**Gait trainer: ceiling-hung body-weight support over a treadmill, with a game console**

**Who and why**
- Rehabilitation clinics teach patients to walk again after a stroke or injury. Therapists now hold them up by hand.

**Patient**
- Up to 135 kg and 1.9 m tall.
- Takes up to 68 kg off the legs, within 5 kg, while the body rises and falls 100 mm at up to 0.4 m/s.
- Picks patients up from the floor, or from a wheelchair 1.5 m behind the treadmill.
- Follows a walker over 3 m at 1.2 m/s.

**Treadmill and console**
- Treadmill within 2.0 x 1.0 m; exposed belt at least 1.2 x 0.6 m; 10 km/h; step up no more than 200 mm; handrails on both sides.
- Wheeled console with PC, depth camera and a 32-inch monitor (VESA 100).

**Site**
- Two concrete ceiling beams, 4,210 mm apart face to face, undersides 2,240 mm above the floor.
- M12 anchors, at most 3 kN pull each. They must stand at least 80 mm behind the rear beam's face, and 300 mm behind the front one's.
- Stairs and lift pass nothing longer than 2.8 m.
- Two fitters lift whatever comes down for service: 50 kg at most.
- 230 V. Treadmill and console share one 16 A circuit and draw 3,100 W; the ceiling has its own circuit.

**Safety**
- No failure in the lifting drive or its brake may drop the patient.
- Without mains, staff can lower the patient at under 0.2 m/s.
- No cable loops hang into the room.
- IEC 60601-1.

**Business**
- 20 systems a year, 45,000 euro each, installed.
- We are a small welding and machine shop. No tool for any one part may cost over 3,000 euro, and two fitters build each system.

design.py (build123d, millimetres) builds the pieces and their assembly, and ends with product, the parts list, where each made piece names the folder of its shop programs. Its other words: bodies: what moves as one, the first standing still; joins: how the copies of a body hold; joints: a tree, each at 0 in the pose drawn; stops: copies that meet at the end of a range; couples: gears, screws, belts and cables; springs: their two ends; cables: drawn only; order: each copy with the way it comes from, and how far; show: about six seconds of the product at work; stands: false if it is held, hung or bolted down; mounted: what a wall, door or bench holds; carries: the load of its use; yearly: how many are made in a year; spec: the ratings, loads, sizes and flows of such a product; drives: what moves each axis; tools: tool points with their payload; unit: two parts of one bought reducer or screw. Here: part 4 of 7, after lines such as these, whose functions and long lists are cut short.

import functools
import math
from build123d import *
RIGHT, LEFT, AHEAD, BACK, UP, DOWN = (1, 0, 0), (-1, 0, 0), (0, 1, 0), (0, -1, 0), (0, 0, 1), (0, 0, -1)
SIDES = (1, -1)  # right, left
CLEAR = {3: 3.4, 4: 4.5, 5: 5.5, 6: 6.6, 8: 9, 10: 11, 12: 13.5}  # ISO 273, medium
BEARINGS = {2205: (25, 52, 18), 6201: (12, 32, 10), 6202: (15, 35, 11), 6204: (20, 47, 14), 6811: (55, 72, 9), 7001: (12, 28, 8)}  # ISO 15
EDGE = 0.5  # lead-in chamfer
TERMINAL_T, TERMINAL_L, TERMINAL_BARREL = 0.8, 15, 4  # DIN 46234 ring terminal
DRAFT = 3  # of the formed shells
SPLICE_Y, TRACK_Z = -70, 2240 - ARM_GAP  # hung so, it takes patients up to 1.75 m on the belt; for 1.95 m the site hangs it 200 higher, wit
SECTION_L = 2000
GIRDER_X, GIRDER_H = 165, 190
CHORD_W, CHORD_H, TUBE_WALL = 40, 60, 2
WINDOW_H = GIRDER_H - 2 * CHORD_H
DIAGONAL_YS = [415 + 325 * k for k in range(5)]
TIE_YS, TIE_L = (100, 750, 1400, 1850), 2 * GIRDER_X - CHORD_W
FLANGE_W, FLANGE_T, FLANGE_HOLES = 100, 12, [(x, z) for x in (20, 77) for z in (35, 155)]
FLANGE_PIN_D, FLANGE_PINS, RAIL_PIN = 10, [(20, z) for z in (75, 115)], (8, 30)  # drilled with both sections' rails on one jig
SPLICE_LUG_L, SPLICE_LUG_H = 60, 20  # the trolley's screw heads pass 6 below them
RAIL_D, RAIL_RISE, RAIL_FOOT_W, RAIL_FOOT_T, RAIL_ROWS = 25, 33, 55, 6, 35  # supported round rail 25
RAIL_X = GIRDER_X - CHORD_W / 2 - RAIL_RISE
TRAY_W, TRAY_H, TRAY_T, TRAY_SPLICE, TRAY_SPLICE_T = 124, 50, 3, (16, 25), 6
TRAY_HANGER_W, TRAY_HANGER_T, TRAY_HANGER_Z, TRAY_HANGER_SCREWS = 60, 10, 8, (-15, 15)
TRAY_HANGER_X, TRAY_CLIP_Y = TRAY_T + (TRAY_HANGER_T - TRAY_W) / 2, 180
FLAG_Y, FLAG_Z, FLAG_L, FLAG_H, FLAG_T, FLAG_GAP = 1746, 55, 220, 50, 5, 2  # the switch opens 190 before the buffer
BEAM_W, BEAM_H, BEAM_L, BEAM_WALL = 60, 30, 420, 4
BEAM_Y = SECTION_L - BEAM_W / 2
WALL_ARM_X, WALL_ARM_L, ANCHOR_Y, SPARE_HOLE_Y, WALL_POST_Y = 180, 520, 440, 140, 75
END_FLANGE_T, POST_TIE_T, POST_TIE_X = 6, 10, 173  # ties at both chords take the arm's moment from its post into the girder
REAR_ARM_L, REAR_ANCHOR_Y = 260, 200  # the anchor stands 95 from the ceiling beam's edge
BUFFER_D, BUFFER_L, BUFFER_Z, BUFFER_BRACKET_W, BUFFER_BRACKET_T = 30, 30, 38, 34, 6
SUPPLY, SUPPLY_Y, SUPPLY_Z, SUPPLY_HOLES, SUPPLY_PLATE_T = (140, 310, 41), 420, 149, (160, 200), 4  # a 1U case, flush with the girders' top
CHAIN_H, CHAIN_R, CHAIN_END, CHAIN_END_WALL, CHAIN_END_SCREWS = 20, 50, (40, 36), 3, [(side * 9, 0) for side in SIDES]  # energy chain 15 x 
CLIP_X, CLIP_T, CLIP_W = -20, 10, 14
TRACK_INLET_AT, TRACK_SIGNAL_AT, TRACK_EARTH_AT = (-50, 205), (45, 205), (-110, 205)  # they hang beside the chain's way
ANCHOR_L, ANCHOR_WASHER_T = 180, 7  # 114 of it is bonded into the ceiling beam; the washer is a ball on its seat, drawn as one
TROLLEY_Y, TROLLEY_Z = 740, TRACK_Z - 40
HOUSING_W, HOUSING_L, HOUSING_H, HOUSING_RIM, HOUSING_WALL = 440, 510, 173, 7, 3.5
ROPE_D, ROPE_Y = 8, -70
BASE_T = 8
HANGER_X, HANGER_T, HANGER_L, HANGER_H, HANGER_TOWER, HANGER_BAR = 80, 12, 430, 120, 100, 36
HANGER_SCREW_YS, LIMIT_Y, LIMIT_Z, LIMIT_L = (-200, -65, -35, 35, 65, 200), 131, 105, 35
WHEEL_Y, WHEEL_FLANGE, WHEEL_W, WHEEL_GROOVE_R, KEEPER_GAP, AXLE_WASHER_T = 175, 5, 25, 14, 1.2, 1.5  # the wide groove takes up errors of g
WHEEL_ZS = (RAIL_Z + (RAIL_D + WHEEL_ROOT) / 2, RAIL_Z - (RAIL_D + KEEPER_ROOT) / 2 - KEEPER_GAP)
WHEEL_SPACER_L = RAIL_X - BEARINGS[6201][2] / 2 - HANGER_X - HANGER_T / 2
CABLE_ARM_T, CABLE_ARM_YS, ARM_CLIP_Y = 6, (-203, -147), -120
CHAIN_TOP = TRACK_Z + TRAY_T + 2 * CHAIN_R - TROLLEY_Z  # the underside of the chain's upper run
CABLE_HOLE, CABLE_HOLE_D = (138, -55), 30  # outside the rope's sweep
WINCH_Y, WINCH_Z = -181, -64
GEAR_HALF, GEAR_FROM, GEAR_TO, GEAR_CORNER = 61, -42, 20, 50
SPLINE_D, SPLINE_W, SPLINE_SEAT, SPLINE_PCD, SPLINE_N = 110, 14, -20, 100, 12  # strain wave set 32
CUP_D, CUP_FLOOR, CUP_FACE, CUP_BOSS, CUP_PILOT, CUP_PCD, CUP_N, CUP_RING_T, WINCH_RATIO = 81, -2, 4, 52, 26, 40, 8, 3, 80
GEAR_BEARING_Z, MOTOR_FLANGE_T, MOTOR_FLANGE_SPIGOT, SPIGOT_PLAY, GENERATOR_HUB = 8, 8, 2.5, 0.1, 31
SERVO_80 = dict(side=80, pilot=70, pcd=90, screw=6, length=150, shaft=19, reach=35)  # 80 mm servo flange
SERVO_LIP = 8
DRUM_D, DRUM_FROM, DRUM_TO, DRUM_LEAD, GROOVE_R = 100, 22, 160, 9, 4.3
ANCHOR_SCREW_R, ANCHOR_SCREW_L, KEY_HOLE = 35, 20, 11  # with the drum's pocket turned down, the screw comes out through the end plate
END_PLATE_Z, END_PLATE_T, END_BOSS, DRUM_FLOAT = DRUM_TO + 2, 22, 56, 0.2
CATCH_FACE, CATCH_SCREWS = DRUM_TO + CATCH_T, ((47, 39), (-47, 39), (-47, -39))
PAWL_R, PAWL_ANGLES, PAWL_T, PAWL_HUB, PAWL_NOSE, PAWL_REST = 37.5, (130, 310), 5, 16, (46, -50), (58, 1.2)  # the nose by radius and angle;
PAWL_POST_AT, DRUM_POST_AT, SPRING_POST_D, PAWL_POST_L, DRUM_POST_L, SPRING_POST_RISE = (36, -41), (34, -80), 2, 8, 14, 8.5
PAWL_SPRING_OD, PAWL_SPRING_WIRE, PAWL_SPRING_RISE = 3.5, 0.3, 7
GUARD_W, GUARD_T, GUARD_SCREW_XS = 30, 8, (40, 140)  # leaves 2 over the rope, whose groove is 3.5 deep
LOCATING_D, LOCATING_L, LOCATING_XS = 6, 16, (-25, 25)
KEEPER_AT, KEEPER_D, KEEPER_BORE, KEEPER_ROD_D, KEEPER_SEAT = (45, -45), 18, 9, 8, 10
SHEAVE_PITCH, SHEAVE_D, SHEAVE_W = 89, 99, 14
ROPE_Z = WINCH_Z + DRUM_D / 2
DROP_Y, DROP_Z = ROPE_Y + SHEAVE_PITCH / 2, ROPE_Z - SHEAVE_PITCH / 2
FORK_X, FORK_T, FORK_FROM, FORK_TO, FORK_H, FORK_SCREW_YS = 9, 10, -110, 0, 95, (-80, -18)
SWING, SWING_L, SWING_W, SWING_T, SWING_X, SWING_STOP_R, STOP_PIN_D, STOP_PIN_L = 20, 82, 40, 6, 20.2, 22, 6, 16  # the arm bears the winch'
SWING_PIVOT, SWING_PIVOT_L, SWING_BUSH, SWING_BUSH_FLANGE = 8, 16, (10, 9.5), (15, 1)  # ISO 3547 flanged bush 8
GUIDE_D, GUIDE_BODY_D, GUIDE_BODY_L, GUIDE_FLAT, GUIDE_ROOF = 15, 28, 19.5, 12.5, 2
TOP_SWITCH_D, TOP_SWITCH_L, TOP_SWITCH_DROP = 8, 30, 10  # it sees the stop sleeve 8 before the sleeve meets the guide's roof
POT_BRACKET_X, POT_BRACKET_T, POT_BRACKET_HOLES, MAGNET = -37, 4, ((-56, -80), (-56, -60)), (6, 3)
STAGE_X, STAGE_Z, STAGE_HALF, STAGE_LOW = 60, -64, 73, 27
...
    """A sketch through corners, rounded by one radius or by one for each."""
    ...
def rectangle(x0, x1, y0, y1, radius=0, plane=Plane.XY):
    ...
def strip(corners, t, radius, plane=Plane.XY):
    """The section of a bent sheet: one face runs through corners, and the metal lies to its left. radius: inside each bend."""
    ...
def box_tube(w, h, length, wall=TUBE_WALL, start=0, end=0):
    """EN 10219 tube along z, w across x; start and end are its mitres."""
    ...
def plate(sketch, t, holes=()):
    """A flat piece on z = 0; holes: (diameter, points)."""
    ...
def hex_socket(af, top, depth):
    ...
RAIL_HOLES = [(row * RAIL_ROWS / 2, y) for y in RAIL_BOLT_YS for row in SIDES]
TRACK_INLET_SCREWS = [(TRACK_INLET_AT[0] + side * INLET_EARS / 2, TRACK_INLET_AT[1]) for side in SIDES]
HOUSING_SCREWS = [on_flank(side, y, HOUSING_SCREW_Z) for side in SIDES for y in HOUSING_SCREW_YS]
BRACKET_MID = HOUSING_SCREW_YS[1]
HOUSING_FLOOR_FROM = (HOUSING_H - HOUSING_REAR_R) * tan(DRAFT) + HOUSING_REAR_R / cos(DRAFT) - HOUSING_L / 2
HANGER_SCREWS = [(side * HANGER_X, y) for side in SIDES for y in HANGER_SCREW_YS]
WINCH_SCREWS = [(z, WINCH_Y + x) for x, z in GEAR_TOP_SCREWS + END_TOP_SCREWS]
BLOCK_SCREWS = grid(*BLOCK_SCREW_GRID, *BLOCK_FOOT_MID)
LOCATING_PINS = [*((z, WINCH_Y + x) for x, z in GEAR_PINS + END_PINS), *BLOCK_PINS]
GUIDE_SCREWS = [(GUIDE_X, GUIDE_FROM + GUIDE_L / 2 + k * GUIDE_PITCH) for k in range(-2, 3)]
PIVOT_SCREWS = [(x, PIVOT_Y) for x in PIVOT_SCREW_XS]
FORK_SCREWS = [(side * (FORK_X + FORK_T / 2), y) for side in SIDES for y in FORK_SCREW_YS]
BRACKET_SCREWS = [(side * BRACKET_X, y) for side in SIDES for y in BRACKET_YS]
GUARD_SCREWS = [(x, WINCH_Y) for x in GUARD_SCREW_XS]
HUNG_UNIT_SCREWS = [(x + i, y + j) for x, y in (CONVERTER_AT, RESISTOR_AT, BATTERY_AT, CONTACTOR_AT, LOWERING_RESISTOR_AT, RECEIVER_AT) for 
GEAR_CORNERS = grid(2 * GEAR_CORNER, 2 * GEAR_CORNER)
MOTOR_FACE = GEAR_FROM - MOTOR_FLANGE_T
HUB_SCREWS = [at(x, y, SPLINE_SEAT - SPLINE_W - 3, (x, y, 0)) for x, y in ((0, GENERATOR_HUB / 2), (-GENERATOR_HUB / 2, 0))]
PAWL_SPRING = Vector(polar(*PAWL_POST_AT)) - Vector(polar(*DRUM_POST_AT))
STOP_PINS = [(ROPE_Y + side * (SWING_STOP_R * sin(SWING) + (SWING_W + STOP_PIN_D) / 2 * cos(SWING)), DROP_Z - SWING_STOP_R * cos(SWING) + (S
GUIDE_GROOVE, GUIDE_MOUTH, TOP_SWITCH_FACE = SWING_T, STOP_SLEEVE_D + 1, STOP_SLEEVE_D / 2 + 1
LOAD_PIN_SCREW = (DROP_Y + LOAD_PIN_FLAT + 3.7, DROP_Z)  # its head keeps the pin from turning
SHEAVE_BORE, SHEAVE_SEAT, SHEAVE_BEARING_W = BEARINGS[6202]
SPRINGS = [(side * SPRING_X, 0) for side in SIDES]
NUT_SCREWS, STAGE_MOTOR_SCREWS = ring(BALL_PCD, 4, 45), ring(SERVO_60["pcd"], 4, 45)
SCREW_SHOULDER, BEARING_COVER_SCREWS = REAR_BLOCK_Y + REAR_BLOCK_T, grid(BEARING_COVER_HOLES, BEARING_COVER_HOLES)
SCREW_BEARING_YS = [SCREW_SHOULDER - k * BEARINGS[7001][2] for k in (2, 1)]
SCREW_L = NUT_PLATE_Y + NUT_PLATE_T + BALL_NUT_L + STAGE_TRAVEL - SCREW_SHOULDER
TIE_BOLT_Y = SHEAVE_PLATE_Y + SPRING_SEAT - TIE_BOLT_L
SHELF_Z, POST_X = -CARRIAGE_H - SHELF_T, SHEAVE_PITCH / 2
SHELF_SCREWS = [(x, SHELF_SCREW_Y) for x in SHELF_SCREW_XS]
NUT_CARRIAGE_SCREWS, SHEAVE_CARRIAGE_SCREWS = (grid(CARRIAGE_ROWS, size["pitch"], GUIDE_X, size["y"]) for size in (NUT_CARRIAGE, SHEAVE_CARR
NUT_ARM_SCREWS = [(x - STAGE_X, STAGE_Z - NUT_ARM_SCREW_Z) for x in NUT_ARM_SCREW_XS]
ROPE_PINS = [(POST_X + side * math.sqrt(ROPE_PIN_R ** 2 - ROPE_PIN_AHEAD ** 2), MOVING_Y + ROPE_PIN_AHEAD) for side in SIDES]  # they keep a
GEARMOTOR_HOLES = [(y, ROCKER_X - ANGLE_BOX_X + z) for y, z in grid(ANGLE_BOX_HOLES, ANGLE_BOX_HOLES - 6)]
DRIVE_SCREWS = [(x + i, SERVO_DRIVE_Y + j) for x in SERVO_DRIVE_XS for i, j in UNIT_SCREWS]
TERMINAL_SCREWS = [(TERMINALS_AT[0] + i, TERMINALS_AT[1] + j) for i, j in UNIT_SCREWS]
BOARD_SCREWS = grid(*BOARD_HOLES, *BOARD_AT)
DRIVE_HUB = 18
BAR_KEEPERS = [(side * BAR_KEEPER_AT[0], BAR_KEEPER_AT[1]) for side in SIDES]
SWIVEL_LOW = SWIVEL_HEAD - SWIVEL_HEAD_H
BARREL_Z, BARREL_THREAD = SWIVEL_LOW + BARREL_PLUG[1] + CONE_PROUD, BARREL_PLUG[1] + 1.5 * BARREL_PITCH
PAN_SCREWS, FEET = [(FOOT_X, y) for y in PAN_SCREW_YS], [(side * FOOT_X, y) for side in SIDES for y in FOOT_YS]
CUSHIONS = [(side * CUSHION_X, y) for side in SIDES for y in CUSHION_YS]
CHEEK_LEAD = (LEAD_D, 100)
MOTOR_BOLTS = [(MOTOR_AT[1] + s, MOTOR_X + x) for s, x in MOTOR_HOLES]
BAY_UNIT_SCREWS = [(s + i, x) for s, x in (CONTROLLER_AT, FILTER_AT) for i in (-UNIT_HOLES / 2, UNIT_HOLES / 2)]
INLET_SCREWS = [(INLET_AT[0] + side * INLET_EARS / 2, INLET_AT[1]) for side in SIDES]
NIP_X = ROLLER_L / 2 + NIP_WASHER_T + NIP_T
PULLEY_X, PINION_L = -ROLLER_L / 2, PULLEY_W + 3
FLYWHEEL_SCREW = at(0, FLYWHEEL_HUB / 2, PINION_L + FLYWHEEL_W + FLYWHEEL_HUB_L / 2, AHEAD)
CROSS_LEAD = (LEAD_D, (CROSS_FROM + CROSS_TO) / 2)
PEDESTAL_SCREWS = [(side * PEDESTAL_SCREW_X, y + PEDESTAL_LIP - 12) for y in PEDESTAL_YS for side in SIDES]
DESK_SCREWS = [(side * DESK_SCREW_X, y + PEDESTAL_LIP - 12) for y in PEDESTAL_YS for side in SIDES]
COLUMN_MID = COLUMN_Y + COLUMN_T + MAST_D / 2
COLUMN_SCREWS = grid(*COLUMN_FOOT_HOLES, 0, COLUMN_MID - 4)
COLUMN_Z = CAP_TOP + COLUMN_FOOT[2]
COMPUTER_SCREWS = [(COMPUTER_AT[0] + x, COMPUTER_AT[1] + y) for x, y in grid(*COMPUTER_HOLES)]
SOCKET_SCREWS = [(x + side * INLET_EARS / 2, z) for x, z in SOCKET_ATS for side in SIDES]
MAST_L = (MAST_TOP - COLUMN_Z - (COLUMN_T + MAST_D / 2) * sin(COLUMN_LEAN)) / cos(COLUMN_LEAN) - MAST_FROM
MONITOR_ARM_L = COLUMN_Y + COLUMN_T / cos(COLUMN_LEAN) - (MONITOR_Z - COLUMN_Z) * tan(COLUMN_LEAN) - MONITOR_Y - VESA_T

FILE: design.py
def cap_body(inset=0.0, past=0.0):
    """A shallow tray, bottom down, that takes the cabinet's end."""
    grow = CAP_ROOM + CAP_WALL - inset
    with BuildPart() as body:
        with BuildSketch(Plane.XY.offset(inset)):
            RectangleRounded(CABINET_W + 2 * grow, CABINET_D + 2 * grow, CABINET_R + grow)
        extrude(amount=CAP_H - inset + past, taper=-DRAFT)
        fillet(body.edges().group_by(Axis.Z)[0], CAP_R - inset)
    return body.part


def cabinet_end(holes):
    with BuildPart() as end:
        add(cap_body())
        add(cap_body(CAP_WALL, 5), mode=Mode.SUBTRACT)
        for d, points in holes:
            drill(d, CAP_WALL, on(points, CAP_WALL))
    return end.part


def make_plinth():
    return cabinet_end([(CLEAR[8], FLOOR_BOLTS), (18, [TRANSFORMER_AT]), (11, [*COMPUTER_SCREWS, *CONSOLE_EARTH_ATS])])


def make_cabinet_cap():  # it is fitted bottom up
    return cabinet_end([(CLEAR[6], PEDESTAL_SCREWS + COLUMN_SCREWS), (LEAD_HOLE, [(0, COLUMN_MID)])])


def make_door():
    return plate(rectangle(-DOOR_HALF, DOOR_HALF, DOOR_FROM, DOOR_TO, 3), DOOR_T, [(PANEL_HOLE, [LATCH_AT, LAMP_AT, BUTTON_AT]), (4, [DOOR_EARTH_AT])])


def make_door_stop():
    w, h, t = DOOR_STOP
    return plate(rectangle(-w / 2, w / 2, -h / 2, h / 2, 3), t)


def make_hinge_leaf(pinned):
    """Half of a weld-on hinge; its axis is z and the sheet lies at y = 7."""
    side = 1 if pinned else -1
    with BuildPart() as leaf:
        disc(12, 0, -side * 25)
        block(side * 3, side * 15, 2, 7, 0, -side * 25)
        disc(6 if pinned else 6.1, 0, 15, mode=Mode.ADD if pinned else Mode.SUBTRACT)
    return leaf.part


def make_latch():
    with BuildPart() as latch:
        with BuildSketch():
            SlotOverall(76, 30, rotation=90)
        extrude(amount=12)
        fillet(latch.edges().group_by(Axis.Z)[-1], 4)
        disc(22, -LATCH_L, 0)
        block(-4, 4, -4, 4, -LATCH_L - 4, -LATCH_L)  # its square spindle
    return latch.part


def make_latch_cam():
    hub, tip = -LATCH_L - 1, -DOOR_T - 0.1
    with BuildPart() as cam:
        extrude(strip([(10, hub), (-17, hub), (-22, tip), (-40, tip)], 3, 1, Plane.XZ), 9, both=True)
        block(-4, 4, -4, 4, hub - 3, hub, Mode.SUBTRACT)
    return cam.part


def make_pedestal():
    h, t = DESK_Z - CAP_TOP, PEDESTAL_T
    with BuildPart() as pedestal:
        extrude(strip([(PEDESTAL_LIP, h), (0, h), (0, 0), (PEDESTAL_LIP, 0)], t, t, Plane.YZ), PEDESTAL_HIGH, both=True)
        corners = [(PEDESTAL_LOW, 0), (PEDESTAL_LOW, 8), (PEDESTAL_HIGH, h - 8), (PEDESTAL_HIGH, h)]
        extrude(outline([*corners, *((-x, z) for x, z in corners[::-1])], plane=Plane.XZ), PEDESTAL_LIP, both=True, mode=Mode.INTERSECT)
        drill(CLEAR[6], t, on([(x, y - PEDESTAL_YS[0]) for x, y in PEDESTAL_SCREWS[:2]], t))
        drill(8, t, on([(x, y - PEDESTAL_YS[0]) for x, y in PEDESTAL_SCREWS[:2]], h))  # for the key
        drill(CLEAR[4], t, on([(x, y - PEDESTAL_YS[0]) for x, y in DESK_SCREWS[:2]], h))
    return pedestal.part


def make_desk():
    with BuildPart() as desk:
        extrude(rectangle(-DESK_W / 2, DESK_W / 2, DESK_FROM, DESK_TO, (DESK_R, DESK_R, DESK_R / 2, DESK_R / 2)), DESK_T, dir=UP)
        drill(3, 14, on(DESK_SCREWS, 0, DOWN))
    return desk.part


def column_outline(inset, start, plane=Plane.XY):
    low, high = (COLUMN_LOW + (COLUMN_HIGH - COLUMN_LOW) * start / COLUMN_L) / 2 - inset, COLUMN_HIGH / 2 - inset
    return outline([(-low, start), (low, start), (high, COLUMN_L), (-high, COLUMN_L)], plane=plane)


def column_body(inset):
    with BuildPart() as body:
        extrude(column_outline(inset, -10, Plane.XY.offset(-inset)), MAST_D + 2 * COLUMN_T - inset, dir=DOWN)
        fillet(body.edges().group_by(Axis.Z)[-1].sort_by(SortBy.LENGTH)[-2:], 2 * COLUMN_T - inset)
    return body.part


def make_column():
    with BuildPart() as column:
        add(column_body(0))
        add(column_body(COLUMN_T), mode=Mode.SUBTRACT)
        split(bisect_by=Plane((0, 0, 0), z_dir=(0, cos(COLUMN_LEAN), -sin(COLUMN_LEAN))), keep=Keep.TOP)
        drill(KEYBOARD_HOLE, COLUMN_T, [at(0, KEYBOARD_LEAD, 0)])
    return column.part


def make_column_back():
    return plate(column_outline(COLUMN_T + 0.1, -(MAST_D + COLUMN_T) * tan(COLUMN_LEAN)), COLUMN_T)


def make_column_foot():
    w, d, t = COLUMN_FOOT
    return plate(rectangle(-w / 2, w / 2, COLUMN_MID - 4 - d / 2, COLUMN_MID - 4 + d / 2, 8), t, [(CLEAR[6], COLUMN_SCREWS), (LEAD_HOLE, [(0, COLUMN_MID)])])


def make_mast():
    with BuildPart() as mast:
        add(box_tube(MAST_D, MAST_W, MAST_L, end=-COLUMN_LEAN))
        drill(LEAD_HOLE, TUBE_WALL, [at(-MAST_D / 2, 0, MONITOR_LEAD - MAST_FROM, LEFT)])
    return mast.part


def make_monitor_arm():
    return box_tube(CHORD_H, CHORD_W, MONITOR_ARM_L, end=-COLUMN_LEAN)


def make_monitor_plate():
    half = VESA / 2 + 10
    return plate(rectangle(-half, half, -half, half, 8), VESA_T, [(CLEAR[4], grid(VESA, VESA))])


def make_camera_shelf():
    w, d, t = SHELF
    with BuildPart() as shelf:
        extrude(strip([(d / 2, t), (-d / 2, t), (-d / 2, t - SHELF_LIP)], t, t, Plane.YZ), w / 2, both=True)
        drill(7, t, [at(0, CAMERA_Y, t)])
    return shelf.part


def make_monitor():
    w, h, t = MONITOR
    with BuildPart() as monitor:
        extrude(rectangle(-w / 2, w / 2, -h / 2, h / 2, 5, Plane.XY.offset(t)), 16, dir=DOWN)
        extrude(rectangle(40 - w / 2, w / 2 - 40, 20 - h / 2, h / 2 - 60, 20, Plane.XY.offset(t - 16)), t - 16, dir=DOWN, taper=30)
        block(13 - w / 2, w / 2 - 13, 20 - h / 2, h / 2 - 13, t - 2, t, Mode.SUBTRACT)
        extrude(rectangle(*MONITOR_KEY, -h / 2 - 6, -h / 2 + 6, 5, Plane.XY.offset(t - 3)), 12, dir=DOWN)
        drill(4, 10, on(grid(VESA, VESA), 0, DOWN))
    return monitor.part


def make_depth_camera():
    w, d, h = CAMERA
    with BuildPart() as camera:
        extrude(rectangle(-w / 2, w / 2, -d / 2, d / 2, 4, Plane.XY.offset(h - 42)), 42, dir=UP)
        extrude(rectangle(8 - w / 2, w / 2 - 8, 4 - d / 2, d / 2 - 4, 4), 12, dir=UP)
        block(-30, 30, -15, 20, 12, h - 42)
        drill(22, 2, [at(x, -d / 2, h - 21, BACK) for x in (-98, -45)])
        drill(TRIPOD_D, 10, [at(0, 0, 0, DOWN)])
    return camera.part


def make_camera_screw():
    with BuildPart() as screw:
        disc(TRIPOD_D, -TRIPOD_L, 0)
        disc(1.5 * TRIPOD_D, 0, TRIPOD_D)
        hex_socket(0.75 * TRIPOD_D, TRIPOD_D, 3)
    return screw.part


def make_keyboard():
    w, d, h = KEYBOARD
    with BuildPart() as keyboard:
        extrude(rectangle(-w / 2, w / 2, -d / 2, d / 2, 6), h, dir=UP)
        with Locations((0, 0, h + 3)):
            with GridLocations(22, 23, 19, 5):
                Box(18, 18, 6)
    return keyboard.part


def make_mouse():
    w, d, h = MOUSE
    with BuildPart() as mouse:
        with BuildSketch():
            SlotOverall(d, w, rotation=90)
        extrude(amount=h)
        fillet(mouse.edges().group_by(Axis.Z)[-1], 26)
    return mouse.part


def make_handset():
    w, d, h = HANDSET
    with BuildPart() as handset:
        extrude(rectangle(-w / 2, w / 2, -d / 2, d / 2, 8), h, dir=UP)
        fillet(handset.edges().group_by(Axis.Z)[-1], 4)
        disc(26, h, h + 8, y=d / 4)  # stop
        disc(14, h, h + 2, y=-d / 4)  # lower
    return handset.part


def make_transformer():
    d, h = TRANSFORMER
    with BuildPart() as transformer:
        disc(d, 0, h)
        fillet(transformer.edges().filter_by(GeomType.CIRCLE), 15)
        drill(8, 25, [at(0, 0, 0, DOWN)])
    return transformer.part


def make_fan():
    half = FAN_SIDE / 2
    with BuildPart() as fan:
        extrude(rectangle(-half, half, -half, half, 6), 25, dir=UP)
        drill(FAN_SIDE - 6, 25, [at(0, 0, 25)])
        disc(44, 0, 25)
        with PolarLocations(0, 2, 45, 180):
            Box(FAN_SIDE, 5, 3, align=(Align.CENTER, Align.CENTER, Align.MIN))
        drill(4, 25, on(grid(FAN_HOLES, FAN_HOLES), 25))
    return fan.part


# ---------------------------------------------------------------- where each copy stands

SECTIONS = [Pos(0, SPLICE_Y, TRACK_Z) * Rot(0, 0, turn) for turn in (0, 180)]  # front, rear
RAIL_NUTS = [section * at(side * (GIRDER_X + CHORD_W / 2), y, CHORD_H / 2 + row, (side, 0, 0)) for section in SECTIONS for side in SIDES for row, y in RAIL_HOLES]
ARMS = [section * at(side * WALL_ARM_X, SECTION_L, -BEAM_H / 2, AHEAD) for section in SECTIONS for side in SIDES]
ANCHORS = [arm * at(0, BEAM_H / 2, y, AHEAD) for arm, y in zip(ARMS, (ANCHOR_Y, ANCHOR_Y, REAR_ANCHOR_Y, REAR_ANCHOR_Y))]
SUPPLY_SEAT = SECTIONS[1] * at(0, SUPPLY_Y, SUPPLY_Z, UP, LEFT)
TROLLEY = Pos(0, TROLLEY_Y, TROLLEY_Z)
WINCH = TROLLEY * at(0, WINCH_Y, WINCH_Z, RIGHT)
DRUM = WINCH * Rot(0, 0, 90)
PAWL_SEATS = [DRUM * Pos(0, 0, DRUM_TO) * Rot(0, 0, angle) for angle in PAWL_ANGLES]
PAWLS = [seat * Pos(PAWL_R, 0, 0) for seat in PAWL_SEATS]
STAGE = TROLLEY * at(STAGE_X, 0, STAGE_Z, AHEAD)
GEARMOTOR = TROLLEY * at(ANGLE_BOX_X, DRIVE_Y, DRIVE_Z, RIGHT)
SHEAVES = [TROLLEY * at(SHEAVE_PITCH / 2, MOVING_Y, ROPE_Z), TROLLEY * at(0, DROP_Y, DROP_Z, RIGHT)]  # moving, drop
WHEELS = [TROLLEY * at(side * RAIL_X, end * WHEEL_Y, z, (side, 0, 0)) for z in WHEEL_ZS for side in SIDES for end in SIDES]  # load wheels, then keepers
BAR = at(0, BAR_Y, BAR_Z, BACK)
HARNESS = Pos(0, BAR_Y, 0)
LEGS = [HARNESS * at(side * LEG_X, 0, LEG_Z, (cos(LEG_TILT), 0, -side * sin(LEG_TILT))) for side in SIDES]
UPRIGHT = at(0, FOOT_Y, FOOT_Z, RIGHT, (0, COS, SIN))
BELT_MOTOR = UPRIGHT * at(*MOTOR_AT, MOTOR_X)
ROLLERS = [at(0, y, ROLLER_Z, RIGHT) for y in ROLLER_YS]  # rear, front
POD = UPRIGHT * Pos(0, CROSS_TO, 0)
CONSOLE = Pos(CONSOLE_X, CONSOLE_Y, 0)
COLUMN = CONSOLE * at(0, COLUMN_Y, COLUMN_Z, (0, -cos(COLUMN_LEAN), -sin(COLUMN_LEAN)))
CASTORS = [CONSOLE * at(x, y, CASTOR_H, UP, AHEAD) for x, y in grid(2 * CASTOR_X, 2 * CASTOR_Y)]
SIGNAL_SOCKETS = [UPRIGHT * at(SIDE_D, *SIGNAL_AT, RIGHT), *(CONSOLE * at(x, CABINET_D / 2, z, AHEAD) for x, z in SIGNAL_ATS), SUPPLY_SEAT * at(*TRACK_SIGNAL_AT, 0)]  # treadmill, console twice, track
EARTH_POINTS = [UPRIGHT * at(MOTOR_PLATE_D, *EARTH_AT, LEFT, BACK), *(CONSOLE * at(x, y, CABINET_Z + FLOOR_T, UP, (0, end, 0)) for (x, y), end in zip(CONSOLE_EARTH_ATS, SIDES)),
                SUPPLY_SEAT * at(*TRACK_EARTH_AT, -SUPPLY_PLATE_T, DOWN)]  # motor plate, cabinet twice, track
DOOR_Y, HINGE_X = -CABINET_D / 2, DOOR_HALF + DOOR_GAP / 2
EARTH_STUDS = [UPRIGHT * at(SIDE_D - COVER_T, *COVER_EARTH_AT, LEFT, UP), CONSOLE * at(DOOR_EARTH_AT[0], DOOR_Y + DOOR_T, DOOR_EARTH_AT[1], AHEAD, DOWN),
               UPRIGHT * at(SIDE_D - COVER_T, *HOOD_EARTH_AT, LEFT, UP)]  # front cover, door, hood
INLET_EAR_SEATS = [UPRIGHT * at(SIDE_D, s, x, RIGHT) for s, x in INLET_SCREWS] + [CONSOLE * at(x, CABINET_D / 2, z, AHEAD) for x, z in SOCKET_SCREWS]
SHELF_TOP = TROLLEY * at(0, 0, -CARRIAGE_H)
ROPE_GUIDE = TROLLEY * at(0, ROPE_Y, DROP_Z - SWING_L)
CABLE_CLIPS = [TROLLEY * at(HANGER_X - CLIP_X, ARM_CLIP_Y, CHAIN_TOP), SECTIONS[0] * at(0, -TRAY_CLIP_Y, TRAY_T)]
CHAIN_ENDS = [TROLLEY * at(0, -WHEEL_Y, CHAIN_TOP), SECTIONS[0] * at(0, 0, TRAY_T + TRAY_SPLICE_T)]
WALL_BUTTONS = [CONSOLE * at(-CABINET_W / 2, *spot, LEFT) for spot in (CONSOLE_STOP_AT, LOWERING_AT)]  # stop, lowering
LIMIT_SWITCHES = [TROLLEY * at(TRAY_W / 2 + FLAG_T + FLAG_GAP, end * LIMIT_Y, LIMIT_Z, LEFT) for end in SIDES]


def within(frame, places):
    return [frame * place for place in places]


def both_sections(places):
    return [section * place for section in SECTIONS for place in places]


def both_sides(x, t, y=0, z=0):
    """A plate of thickness t, drawn in y and z, with its inner face at x on the right and on the left."""
    return [at(x, y, z, RIGHT), at(-x - t, y, z, RIGHT)]


PLACES = {
    # Track
    "Lower chord": both_sections([at(side * GIRDER_X, FLANGE_T, CHORD_H / 2, AHEAD, (side, 0, 0)) for side in SIDES]),
    "Upper chord": both_sections([at(side * GIRDER_X, FLANGE_T, GIRDER_H - CHORD_H / 2, AHEAD) for side in SIDES]),
    "Diagonal": both_sections([at(side * GIRDER_X, y + way * WINDOW_H / 2, CHORD_H, (0, -way, 1), (0, -way, -1)) for side in SIDES for y, way in zip(DIAGONAL_YS, SIDES * 3)]),
    "Girder post": both_sections([at(side * GIRDER_X, y, CHORD_H) for side in SIDES for y in (FLANGE_T + CHORD_H / 2, SECTION_L - CHORD_H / 2)]),
    "Tie": [at(-TIE_L / 2, SPLICE_Y + end * y, TRACK_Z + GIRDER_H - CHORD_W / 2, RIGHT) for end in SIDES for y in TIE_YS],
    "Splice flange": both_sections([at(GIRDER_X + CHORD_W / 2, FLANGE_T, 0, BACK), at(-GIRDER_X - CHORD_W / 2, 0, 0, AHEAD, LEFT)]),
    "Splice lug": both_sections([at(side * GIRDER_X, 0, 0) for side in SIDES]),
    "Tray hanger": [at(TRAY_HANGER_X, SPLICE_Y + end * y, TRACK_Z, RIGHT) for end in SIDES for y in TIE_YS],
    "Tray": SECTIONS,
    "Limit flag": [at(TRAY_W / 2, SPLICE_Y + end * FLAG_Y, TRACK_Z + FLAG_Z, RIGHT) for end in SIDES],
    "End beam": both_sections([at(-BEAM_L / 2, BEAM_Y, -BEAM_H / 2, RIGHT)]),
    "Wall arm": ARMS[:2],
    "Rear arm": ARMS[2:],
    "Wall post": both_sections([at(side * WALL_ARM_X, SECTION_L + WALL_POST_Y, 0) for side in SIDES]),
    "End flange": both_sections([at(side * GIRDER_X, SECTION_L + END_FLANGE_T, 0, BACK) for side in SIDES]),
    "Post tie": both_sections([at(side * POST_TIE_X - POST_TIE_T / 2, SECTION_L, z, RIGHT) for side in SIDES for z in (0, GIRDER_H - CHORD_H)]),
    "Supply plate": [SUPPLY_SEAT * at(0, 0, -SUPPLY_PLATE_T)],
    "Rail": both_sections([at(side * TIE_L / 2, 0, CHORD_H / 2, AHEAD, (-side, 0, 0)) for side in SIDES]),
    "Rail bolt": both_sections([at(side * (TIE_L / 2 - RAIL_FOOT_T), y, CHORD_H / 2 + row, (-side, 0, 0)) for side in SIDES for row, y in RAIL_HOLES]),
    "Rail sleeve": RAIL_NUTS,
    "Rail nut": RAIL_NUTS,
    "Tray hanger screw": [at(TRAY_HANGER_X, SPLICE_Y + end * y + k, TRACK_Z + GIRDER_H - CHORD_W + TUBE_WALL) for end in SIDES for y in TIE_YS for k in TRAY_HANGER_SCREWS],
    "Beam sleeve": both_sections([at(side * HANGER_X, BEAM_Y, 0) for side in SIDES]),
    "Buffer bracket": both_sections([at(side * HANGER_X, BEAM_Y, 0) for side in SIDES]),
    "Bracket bolt": both_sections([at(side * HANGER_X, BEAM_Y, -BEAM_H, DOWN) for side in SIDES]),
    "Bracket nut": both_sections([at(side * HANGER_X, BEAM_Y, BUFFER_BRACKET_T) for side in SIDES]),
    "Buffer": both_sections([at(side * HANGER_X, BEAM_Y - BEAM_W / 2, BUFFER_Z, BACK) for side in SIDES]),
    "Buffer nut": both_sections([at(side * HANGER_X, BEAM_Y - BEAM_W / 2 + BUFFER_BRACKET_T, BUFFER_Z, AHEAD) for side in SIDES]),
    "Splice bolt": [at(side * (GIRDER_X + CHORD_W / 2 + x), SPLICE_Y - FLANGE_T, TRACK_Z + z, BACK) for side in SIDES for x, z in FLANGE_HOLES],
    "Splice nut": [at(side * (GIRDER_X + CHORD_W / 2 + x), SPLICE_Y + FLANGE_T, TRACK_Z + z, AHEAD) for side in SIDES for x, z in FLANGE_HOLES],
    "Splice lug bolt": [at(side * GIRDER_X, SPLICE_Y - SPLICE_LUG_L, TRACK_Z - SPLICE_LUG_H / 2, BACK) for side in SIDES],
    "Splice lug nut": [at(side * GIRDER_X, SPLICE_Y + SPLICE_LUG_L, TRACK_Z - SPLICE_LUG_H / 2, AHEAD) for side in SIDES],
    "Splice pin": [at(side * (GIRDER_X + CHORD_W / 2 + x), SPLICE_Y + FLANGE_T, TRACK_Z + z, BACK) for side in SIDES for x, z in FLANGE_PINS],
    "Rail pin": [at(side * RAIL_X, SPLICE_Y + RAIL_PIN[1] / 2, TRACK_Z + CHORD_H / 2, BACK) for side in SIDES],
    "Tray splice": [SECTIONS[0] * at(0, 0, TRAY_T)],
    "Tray screw": within(SECTIONS[0], on(grid(2 * TRAY_SPLICE[0], 2 * TRAY_SPLICE[1]), 0, DOWN)),
    "Anchor sleeve": ANCHORS,
    "Anchor": [anchor * at(0, 0, BEAM_H) for anchor in ANCHORS],
    "Anchor washer": ANCHORS,
    "Anchor nut": [anchor * at(0, 0, ANCHOR_WASHER_T) for anchor in ANCHORS],
    "Beam plug": both_sections([at(side * BEAM_L / 2, BEAM_Y, -BEAM_H / 2, (side, 0, 0)) for side in SIDES]),
    "Arm plug": [arm * at(0, 0, length) for arm, length in zip(ARMS, (WALL_ARM_L, WALL_ARM_L, REAR_ARM_L, REAR_ARM_L))],
    "Power supply": [SUPPLY_SEAT],
    "Supply screw": within(SUPPLY_SEAT, on(grid(*SUPPLY_HOLES), 3)),
    # Trolley: chassis
    "Base plate": [TROLLEY],
    "Hanger": [TROLLEY * at(side * HANGER_X, 0, 0, RIGHT) for side in SIDES],
    "Hanger screw": within(TROLLEY, on(HANGER_SCREWS, 0, DOWN)),
    "Track wheel": WHEELS[:4],
    "Keeper wheel": WHEELS[4:],
    "Wheel bearing inner ring": [wheel * Pos(0, 0, -BEARINGS[6201][2] / 2) for wheel in WHEELS],
    "Wheel bearing outer ring": [wheel * Pos(0, 0, -BEARINGS[6201][2] / 2) for wheel in WHEELS],
    "Wheel spacer": [wheel * Pos(0, 0, -BEARINGS[6201][2] / 2 - WHEEL_SPACER_L) for wheel in WHEELS],
    "Axle washer": [wheel * Pos(0, 0, BEARINGS[6201][2] / 2) for wheel in WHEELS],
    "Wheel axle": [wheel * Pos(0, 0, BEARINGS[6201][2] / 2 + AXLE_WASHER_T) for wheel in WHEELS],
    "Limit switch": LIMIT_SWITCHES,
    "Switch nut": [TROLLEY * at(HANGER_X + HANGER_T / 2, end * LIMIT_Y, LIMIT_Z, RIGHT) for end in SIDES],
    "Cable arm": [TROLLEY * at(0, 0, CHAIN_TOP - CABLE_ARM_T)],
    "Cable arm spacer": within(TROLLEY, on([(HANGER_X, y) for y in CABLE_ARM_YS], BASE_T + HANGER_H)),
    "Cable arm screw": within(TROLLEY, on([(HANGER_X, y) for y in CABLE_ARM_YS], CHAIN_TOP)),
    "Cable clip": CABLE_CLIPS,
    "Cable clip screw": [clip * Pos(0, 0, CLIP_T) for clip in CABLE_CLIPS],
    "Cable clip nut": [clip * at(0, 0, -t, DOWN) for clip, t in zip(CABLE_CLIPS, (CABLE_ARM_T, TRAY_T))],
    "Chain end": CHAIN_ENDS,
    "Chain end screw": [end * place for end in CHAIN_ENDS for place in on(CHAIN_END_SCREWS, CHAIN_END_WALL)],
    "Base plate bush": [TROLLEY * at(*CABLE_HOLE, BASE_T)],
    "Housing bracket": [TROLLEY * at(0, BRACKET_MID, 0, UP, (side, 0, 0)) for side in SIDES],
    "Housing bracket screw": within(TROLLEY, on(BRACKET_SCREWS, BASE_T)),
    "Housing": [TROLLEY],
    "Name plate": [TROLLEY * at(0, HOUSING_FLOOR_FROM, HOUSING_RIM - HOUSING_H)],
    "Housing screw": within(TROLLEY, HOUSING_SCREWS),
    # Trolley: winch
    "Gear housing": [WINCH],
    "Hub bearing inner ring": [WINCH * at(0, 0, GEAR_BEARING_Z)],
    "Hub bearing outer ring": [WINCH * at(0, 0, GEAR_BEARING_Z)],
    "Drum": [DRUM],
    "Wound rope": [DRUM],
    "Rope clamp screw": [DRUM * at(ANCHOR_SCREW_R, 0, DRUM_TO)],
    "Pawl": PAWLS,
    "Pawl pin": PAWLS,
    "Pawl post": [seat * at(*polar(*PAWL_POST_AT), SPRING_POST_RISE - PAWL_POST_L) for seat in PAWL_SEATS],
    "Drum post": [seat * at(*polar(*DRUM_POST_AT), SPRING_POST_RISE - DRUM_POST_L) for seat in PAWL_SEATS],
    "Pawl spring": [seat * at(*polar(*DRUM_POST_AT), PAWL_SPRING_RISE, UP, PAWL_SPRING) for seat in PAWL_SEATS],
    "Flexspline": [DRUM],
    "Clamp ring": [DRUM * at(0, 0, CUP_FLOOR - CUP_RING_T)],
    "Flexspline screw": within(DRUM, on(ring(CUP_PCD, CUP_N), CUP_FLOOR - CUP_RING_T, DOWN)),
    "Circular spline": [WINCH * at(0, 0, SPLINE_SEAT - SPLINE_W)],
    "Spline screw": within(WINCH, on(ring(SPLINE_PCD, SPLINE_N), SPLINE_SEAT - SPLINE_W, DOWN)),
    "Wave generator": [WINCH],
    "Generator screw": within(WINCH, HUB_SCREWS),
    "Motor flange": [WINCH * at(0, 0, MOTOR_FACE)],
    "Motor flange screw": within(WINCH, on(GEAR_CORNERS, MOTOR_FACE, DOWN)),
    "Winch motor": [WINCH * at(0, 0, MOTOR_FACE)],
    "Winch motor shaft": [WINCH * at(0, 0, MOTOR_FACE)],
    "Winch motor screw": within(WINCH, on(ring(SERVO_80["pcd"], 4, 45), MOTOR_FACE - SERVO_LIP, DOWN)),
    "Keeper rod": [WINCH * at(*KEEPER_AT, GEAR_TO - KEEPER_SEAT - 2)],
    "Keeper roller": [WINCH * at(*KEEPER_AT, GEAR_TO + EDGE)],
    "End plate": [WINCH],
    "Catch ring": [WINCH * at(0, 0, DRUM_TO)],
    "Catch ring screw": within(WINCH, on(CATCH_SCREWS, END_PLATE_Z + END_PLATE_T)),
    "End bearing inner ring": [WINCH * at(0, 0, END_PLATE_Z)],
    "End bearing outer ring": [WINCH * at(0, 0, END_PLATE_Z)],
    "Height sensor": [WINCH * at(0, 0, END_PLATE_Z + END_PLATE_T, DOWN)],
    "Height sensor shaft": [WINCH * at(0, 0, END_PLATE_Z + END_PLATE_T, DOWN)],
    "Winch screw": within(TROLLEY, on(WINCH_SCREWS, BASE_T)),

    "Locating pin": within(TROLLEY, on(LOCATING_PINS, BASE_T - LOCATING_L)),
    "Rope guard": [TROLLEY * at(0, WINCH_Y, -GUARD_T)],
    "Rope guard screw": within(TROLLEY, on(GUARD_SCREWS, BASE_T)),
    # Trolley: rope path
    "Fork cheek": [TROLLEY * at(side * (FORK_X + FORK_T / 2), 0, 0, RIGHT) for side in SIDES],
    "Fork screw": within(TROLLEY, on(FORK_SCREWS, BASE_T)),
    "Sheave": SHEAVES,
    "Sheave bearing inner ring": [sheave * Pos(0, 0, -SHEAVE_BEARING_W / 2) for sheave in SHEAVES],
    "Sheave bearing outer ring": [sheave * Pos(0, 0, -SHEAVE_BEARING_W / 2) for sheave in SHEAVES],
    "Sheave spacer": [TROLLEY * at(side * SHEAVE_BEARING_W / 2, DROP_Y, DROP_Z, (side, 0, 0)) for side in SIDES],
    "Load pin": [TROLLEY * at(-FORK_X - FORK_T, DROP_Y, DROP_Z, LEFT)],
    "Load pin screw": [TROLLEY * at(-FORK_X - FORK_T, *LOAD_PIN_SCREW, LEFT)],
    "Circlip": [SHEAVES[0] * at(0, 0, SHEAVE_BEARING_W / 2), SHEAVES[1] * at(0, 0, FORK_X + FORK_T), ROPE_GUIDE * at(0, 0, SWING_T)],
    "Stop pin": [TROLLEY * at(side * FORK_X, y, z, (side, 0, 0), DOWN) for side in SIDES for y, z in STOP_PINS],
    "Arm bush": [TROLLEY * at(side * (FORK_X + FORK_T), ROPE_Y, DROP_Z, (side, 0, 0)) for side in SIDES],
    "Angle arm": [TROLLEY * at(0, ROPE_Y, DROP_Z)],
    "Rope guide": [ROPE_GUIDE],
    "Top switch": [ROPE_GUIDE * at(-TOP_SWITCH_FACE, 0, -TOP_SWITCH_DROP, RIGHT)],
    "Top switch nut": [ROPE_GUIDE * at(-GUIDE_FLAT, 0, -TOP_SWITCH_DROP, LEFT)],
    "Arm pivot": [TROLLEY * at(side * (SWING_X + SWING_T - SWING_PIVOT_L), ROPE_Y, DROP_Z, (side, 0, 0)) for side in SIDES],
    "Angle magnet": [TROLLEY * at(-SWING_X - SWING_T, ROPE_Y, DROP_Z, LEFT)],
    "Sensor bracket": [TROLLEY * at(0, ROPE_Y, 0)],
    "Sensor bracket screw": within(TROLLEY, on(POT_BRACKET_HOLES, BASE_T)),
    "Angle sensor": [TROLLEY * at(POT_BRACKET_X, ROPE_Y, DROP_Z, RIGHT)],
    # Trolley: spring stage
    "Rear block": [STAGE * at(0, 0, REAR_BLOCK_Y)],
    "Block screw": within(TROLLEY, on(BLOCK_SCREWS, BASE_T)),
    "Stage rail": [TROLLEY * at(GUIDE_X, GUIDE_FROM, 0)],
    "Stage rail screw": within(TROLLEY, on(GUIDE_SCREWS, GUIDE_SINK[1] - GUIDE_SECTION[1], DOWN)),
    "Nut carriage": [TROLLEY * at(GUIDE_X, NUT_CARRIAGE["y"], 0)],
    "Sheave carriage": [TROLLEY * at(GUIDE_X, SHEAVE_CARRIAGE["y"], 0)],
    "Fixed bearing inner ring": [STAGE * at(0, 0, y) for y in SCREW_BEARING_YS],
    "Fixed bearing outer ring": [STAGE * at(0, 0, y) for y in SCREW_BEARING_YS],
    "Bearing cover": [STAGE * at(0, 0, SCREW_SHOULDER)],
    "Bearing cover screw": within(STAGE, on(BEARING_COVER_SCREWS, SCREW_SHOULDER + BEARING_COVER_T)),
    "Ball screw": [STAGE * at(0, 0, SCREW_SHOULDER)],
    "Screw lock nut": [STAGE * at(0, 0, SCREW_BEARING_YS[0], DOWN)],
    "Ball nut": [STAGE * at(0, 0, NUT_PLATE_Y + NUT_PLATE_T)],
    "Ball nut screw": within(STAGE, on(NUT_SCREWS, NUT_PLATE_Y + NUT_PLATE_T + BALL_FLANGE[1])),
    "Stop washer": [STAGE * at(0, 0, SCREW_SHOULDER + SCREW_L)],
    "Stop washer screw": [STAGE * at(0, 0, SCREW_SHOULDER + SCREW_L + STOP_WASHER[2])],
    "Nut plate": [STAGE * at(0, 0, NUT_PLATE_Y)],
    "Nut arm": [SHELF_TOP],
    "Nut arm screw": within(STAGE, on(NUT_ARM_SCREWS, NUT_PLATE_Y + NUT_PLATE_T)),
    "Nut carriage screw": within(SHELF_TOP, on(NUT_CARRIAGE_SCREWS, -NUT_ARM_H, DOWN)),
    "Sheave plate": [STAGE * at(0, 0, SHEAVE_PLATE_Y)],
    "Stage spring": within(STAGE, on(SPRINGS, NUT_PLATE_Y + NUT_PLATE_T - SPRING_SEAT)),
    "Tie bolt": within(STAGE, on(SPRINGS, TIE_BOLT_Y, DOWN)),
    "Sheave shelf": [SHELF_TOP * at(0, 0, -SHELF_T)],
    "Rope pin": [SHELF_TOP * at(x, y, -SHELF_T, UP, AHEAD) for x, y in ROPE_PINS],
    "Shelf screw": within(SHELF_TOP, on(SHELF_SCREWS, 0)),
    "Sheave carriage screw": within(SHELF_TOP, on(SHEAVE_CARRIAGE_SCREWS, -SHELF_T, DOWN)),
    "Sheave post": [SHELF_TOP * at(POST_X, MOVING_Y, 0)],
    "Post washer": [SHELF_TOP * at(POST_X, MOVING_Y, -SHELF_T, DOWN)],
    "Post screw": [SHELF_TOP * at(POST_X, MOVING_Y, -SHELF_T - 2, DOWN)],
    "Spring scale": [STAGE * at(0, STAGE_LOW, NUT_PLATE_Y + NUT_PLATE_T / 2)],
    "Scale screw": [STAGE * at(x, STAGE_LOW + 5, NUT_PLATE_Y + NUT_PLATE_T / 2, AHEAD) for x in SCALE_XS],
    "Read head": [STAGE * at(0, STAGE_LOW, SHEAVE_PLATE_Y + SHEAVE_PLATE_T / 2)],
    "Read head screw": [STAGE * at(x, STAGE_LOW + 11, SHEAVE_PLATE_Y + SHEAVE_PLATE_T / 2, AHEAD) for x in HEAD_XS],
    "Coupling": [STAGE * at(0, 0, COUPLING_Y)],
    "Coupling screw": [STAGE * at(0, r, COUPLING_Y + z, AHEAD) for r, z in COUPLING_SCREWS],
    "End ring": [STAGE * at(0, 0, NUT_PLATE_Y + END_RING_SEAT, DOWN)],
    "Stage motor": [STAGE * at(0, 0, REAR_BLOCK_Y)],
    "Stage motor shaft": [STAGE * at(0, 0, REAR_BLOCK_Y)],
    "Stage motor screw": within(STAGE, on(STAGE_MOTOR_SCREWS, REAR_BLOCK_Y - SERVO_LIP, DOWN)),
    # Trolley: travel drive and electrics
    "Pivot block": [TROLLEY * at(PIVOT_X, PIVOT_Y, 0)],
    "Pivot block screw": within(TROLLEY, on(PIVOT_SCREWS, BASE_T)),
    "Rocker": [TROLLEY * at(ROCKER_X, 0, ROCKER_Z)],
    "Rocker tube": [TROLLEY * at(ROCKER_X, ROCKER_FROM, ROCKER_Z - ROCKER_T - ROCKER_TUBE[1] / 2, AHEAD)],
    "Rocker pin": [TROLLEY * at(ROCKER_X - 50, PIVOT_Y, PIVOT_Z, RIGHT)],
    "Rocker pin screw": [TROLLEY * at(PIVOT_X, PIVOT_Y - PIVOT_D / 2 - 8, PIVOT_Z, BACK)],
    "Travel motor": [GEARMOTOR],
    "Travel motor shaft": [GEARMOTOR],
    "Travel motor screw": [GEARMOTOR * at(x, -ANGLE_BOX / 2 - ROCKER_T - TUBE_WALL, z, BACK) for x, z in GEARMOTOR_HOLES],
    "Drive wheel": [GEARMOTOR * at(0, 0, DRIVE_X - ANGLE_BOX_X)],
    "Drive tyre": [GEARMOTOR * at(0, 0, DRIVE_X - ANGLE_BOX_X)],
    "Drive wheel washer": [GEARMOTOR * at(0, 0, DRIVE_X - ANGLE_BOX_X + DRIVE_HUB)],
    "Drive wheel screw": [GEARMOTOR * at(0, 0, DRIVE_X - ANGLE_BOX_X + DRIVE_HUB + 1.5)],
    "Rocker spring": [TROLLEY * at(ROCKER_X, PRELOAD_Y, ROCKER_Z - ROCKER_T - PRELOAD_L)],
    "Spring washer": [TROLLEY * at(ROCKER_X, PRELOAD_Y, ROCKER_Z - ROCKER_T - PRELOAD_L, DOWN)],
    "Preload screw": [TROLLEY * at(ROCKER_X, PRELOAD_Y, ROCKER_Z - ROCKER_T - PRELOAD_L - 2, DOWN)],
    "Preload nut": [TROLLEY * at(ROCKER_X, PRELOAD_Y, 0, DOWN)],
    "Converter": [TROLLEY * at(*CONVERTER_AT, 0, DOWN)],
    "Braking resistor": [TROLLEY * at(*RESISTOR_AT, 0, DOWN)],
    "Battery": [TROLLEY * at(*BATTERY_AT, 0, DOWN)],
    "Brake contactor": [TROLLEY * at(*CONTACTOR_AT, 0, DOWN)],
    "Lowering resistor": [TROLLEY * at(*LOWERING_RESISTOR_AT, 0, DOWN)],
    "Receiver": [TROLLEY * at(*RECEIVER_AT, 0, DOWN)],
    "Unit screw": within(TROLLEY, on(HUNG_UNIT_SCREWS, BASE_T)),
    "Tray post": within(TROLLEY, on(SHEET_POSTS, SHEET_Z)),
    "Tray post screw": within(TROLLEY, on(SHEET_POSTS, BASE_T)),
    "Electronics tray": [TROLLEY * at(0, 0, SHEET_Z - SHEET_T)],
    "Electronics tray screw": within(TROLLEY, on(SHEET_POSTS, SHEET_Z - SHEET_T, DOWN)),
    "Servo drive": [TROLLEY * at(x, SERVO_DRIVE_Y, SHEET_Z - SHEET_T, DOWN) for x in SERVO_DRIVE_XS],
    "Terminal box": [TROLLEY * at(*TERMINALS_AT, SHEET_Z)],
    "Servo drive screw": within(TROLLEY, on(DRIVE_SCREWS, SHEET_Z) + on(TERMINAL_SCREWS, SHEET_Z - SHEET_T, DOWN)),
    "Board standoff": within(TROLLEY, on(BOARD_SCREWS, SHEET_Z, DOWN)),
    "Controller board": [TROLLEY * at(*BOARD_AT, SHEET_Z - SHEET_T - BOARD_RISE, DOWN)],
    "Board screw": within(TROLLEY, on(BOARD_SCREWS, SHEET_Z - SHEET_T - BOARD_RISE - BOARD[2], DOWN)),
    # Spreader bar and harness
    "Swivel pin": [at(0, BAR_Y, BAR_Z)],
    "Rope tail": [at(0, BAR_Y, BAR_Z + BARREL_Z)],
    "Rope cone": [at(0, BAR_Y, BAR_Z + BARREL_Z - CONE_PROUD)],
    "Barrel plug": [at(0, BAR_Y, BAR_Z + SWIVEL_LOW, DOWN)],
    "Stop sleeve": [at(0, BAR_Y, BAR_Z)],
    "Thrust shaft washer": [at(0, BAR_Y, BAR_Z - BAR_NOTCH[1] - THRUST[1])],
    "Thrust housing washer": [at(0, BAR_Y, BAR_Z - BAR_NOTCH[1] - THRUST[1] / 2)],
    "Spreader bar": [BAR],
    "Keeper screw": within(BAR, on(BAR_KEEPERS, BAR_T / 2)),
    "Riser strap": [HARNESS * at(side * STRAP_SEAT[0], 0, BAR_Z + STRAP_SEAT[1], (cos(STRAP_TILT), 0, -side * sin(STRAP_TILT))) for side in SIDES],
    "Torso belt": [HARNESS * at(0, 0, TORSO_Z)],
    "Belt tongue": [HARNESS * at(0, TORSO_D / 2 - TORSO_T, TORSO_Z, BACK)],
    "Waist strap": [HARNESS * at(0, 0, WAIST_Z)],
    "Chest pad": [HARNESS * at(0, 0, TORSO_Z + TORSO_H - PAD_H), HARNESS * at(0, 0, TORSO_Z + TORSO_H, DOWN, LEFT)],
    "Buckle": [HARNESS * at(0, TORSO_D / 2 + WEB_T, WAIST_Z + WAIST_H / 2, AHEAD)],
    "Leg strap": LEGS,
    "Leg tab": LEGS,
    "Leg buckle": [leg * at(TORSO_D / 2 + WEB_T, -LEG_BUCKLE_DROP, 0, RIGHT) for leg in LEGS],
    "Leg pad": LEGS,
    "Leg liner": LEGS,
    # Treadmill: frame and running gear
    "Right frame side": [Location()],
    "Left frame side": [Location()],
    "Cross tube": [at(-CROSS_TUBE_L / 2, y, FRAME_LOW + CHORD_W / 2, RIGHT) for y in CROSS_TUBE_YS],
    "End cap": [at(0, CAP_T, 0, BACK), at(0, 0, 0, AHEAD, LEFT)],
    "Cheek": both_sides(CHEEK_X, CHEEK_T),
    "Cushion tab": [at(x, y, DECK_LOW - CUSHION_H - TAB_T, UP, (x / CUSHION_X, 0, 0)) for x, y in CUSHIONS],
    "Belt guide": both_sides(BELT_W / 2 + 4, FRAME_T, CROSS_TUBE_YS[0], FRAME_LOW + CHORD_W),
    "Motor plate": [UPRIGHT],
    "Foot": on(FEET, 0),
    "Weld nut": on(FEET, FRAME_LOW),
    "Foot nut": on(FEET, FRAME_LOW - FRAME_T, DOWN),
    "Cushion": on(CUSHIONS, DECK_LOW - CUSHION_H),
    "Deck": [at(0, 0, DECK_LOW + DECK_FACE_T)],
    "Deck face": [at(0, 0, DECK_LOW + DECK_FACE_T + DECK_T), at(0, 0, DECK_LOW)],
    "Deck screw": on(CUSHIONS, DECK_LOW + DECK_FACE_T + DECK_T),
    "Roller": ROLLERS,
    "Roller bearing inner ring": [roller * at(0, 0, z) for roller in ROLLERS for z in (ROLLER_L / 2 - BEARINGS[2205][2], -ROLLER_L / 2)],
    "Roller bearing outer ring": [roller * at(0, 0, z) for roller in ROLLERS for z in (ROLLER_L / 2 - BEARINGS[2205][2], -ROLLER_L / 2)],
    "Rear shaft": ROLLERS[:1],
    "Nip washer": [ROLLERS[0] * at(0, 0, side * ROLLER_L / 2, (0, 0, side)) for side in SIDES],
    "Nip guard": [at(0, ROLLER_YS[0], ROLLER_Z)],
    "Rear spacer": [ROLLERS[0] * at(0, 0, side * NIP_X, (0, 0, side)) for side in SIDES],
    "Adjuster": [at(side * ADJUSTER_X, 0, ROLLER_Z, BACK) for side in SIDES],
    "Front shaft": ROLLERS[1:],
    "Front spacer": [ROLLERS[1] * at(0, 0, side * ROLLER_L / 2, (0, 0, side)) for side in SIDES],
    "Shaft screw": [ROLLERS[1] * at(0, 0, side * WEB_X, (0, 0, side)) for side in SIDES],
    "Roller pulley": [ROLLERS[1] * at(0, 0, PULLEY_X)],
    "Running belt": [at(0, 0, 0, RIGHT)],
    "Belt motor": [BELT_MOTOR],
    "Belt motor shaft": [BELT_MOTOR * at(0, 0, 0, DOWN)],
    "Flywheel": [UPRIGHT * at(*MOTOR_AT, PULLEY_X)],
    "Flywheel screw": [UPRIGHT * at(*MOTOR_AT, PULLEY_X) * FLYWHEEL_SCREW],
    "Belt motor washer": [UPRIGHT * at(MOTOR_PLATE_D + MOTOR_PLATE_T, s, x, RIGHT) for s, x in MOTOR_BOLTS],
    "Belt motor bolt": [UPRIGHT * at(MOTOR_PLATE_D + MOTOR_PLATE_T + 1.6, s, x, RIGHT) for s, x in MOTOR_BOLTS],
    "Ribbed belt": [at(PULLEY_X + PULLEY_W / 2, 0, 0, RIGHT)],
    "Motor controller": [UPRIGHT * at(MOTOR_PLATE_D, *CONTROLLER_AT, LEFT)],
    "Mains filter": [UPRIGHT * at(MOTOR_PLATE_D, *FILTER_AT, LEFT)],
    "Bay screw": [UPRIGHT * at(MOTOR_PLATE_D + MOTOR_PLATE_T, s, x, RIGHT) for s, x in BAY_UNIT_SCREWS],
    "Signal bush": [UPRIGHT * at(MOTOR_PLATE_D + MOTOR_PLATE_T, *SIGNAL_AT, RIGHT)],
    "Lead bush": [UPRIGHT * at(*CHEEK_LEAD, CHEEK_X, DOWN), UPRIGHT * at(*CROSS_LEAD, INNER_X - CROSS_END_T, DOWN)],
    # Treadmill: covers
    "Standoff": [UPRIGHT * at(MOTOR_PLATE_D + MOTOR_PLATE_T, s, x, RIGHT) for s, x in COVER_SCREWS + HOOD_SCREWS],
    "Hood": [UPRIGHT],
    "Front cover": [UPRIGHT],
    "Cover screw": [UPRIGHT * at(SIDE_D, s, x, RIGHT) for s, x in COVER_SCREWS + HOOD_SCREWS],
    "Mains inlet": [UPRIGHT * at(SIDE_D, *INLET_AT, RIGHT), CONSOLE * at(SOCKET_ATS[0][0], CABINET_D / 2, SOCKET_ATS[0][1], AHEAD), SUPPLY_SEAT * at(*TRACK_INLET_AT, 0)],
    "Earth terminal": EARTH_POINTS + EARTH_STUDS,
    "Earth screw": [place * at(0, 0, TERMINAL_T) for place in EARTH_POINTS],
    "Earth stud": [place * at(0, 0, -COVER_T) for place in EARTH_STUDS],
    "Earth nut": [place * at(0, 0, TERMINAL_T) for place in EARTH_STUDS],
    "Signal socket": SIGNAL_SOCKETS,
    "Socket nut": [place * at(0, 0, -t, DOWN) for place, t in zip(SIGNAL_SOCKETS, (COVER_T, CABINET_T, CABINET_T, SUPPLY_PLATE_T))],
    "Inlet screw": [seat * at(0, 0, 3) for seat in INLET_EAR_SEATS] + within(SUPPLY_SEAT, on(TRACK_INLET_SCREWS, 3)),
    "Inlet nut": [seat * at(0, 0, -COVER_T, DOWN) for seat in INLET_EAR_SEATS],
    "Right skirt": [Location()],
    "Left skirt": [Location()],
    "Rear cover": [Location()],
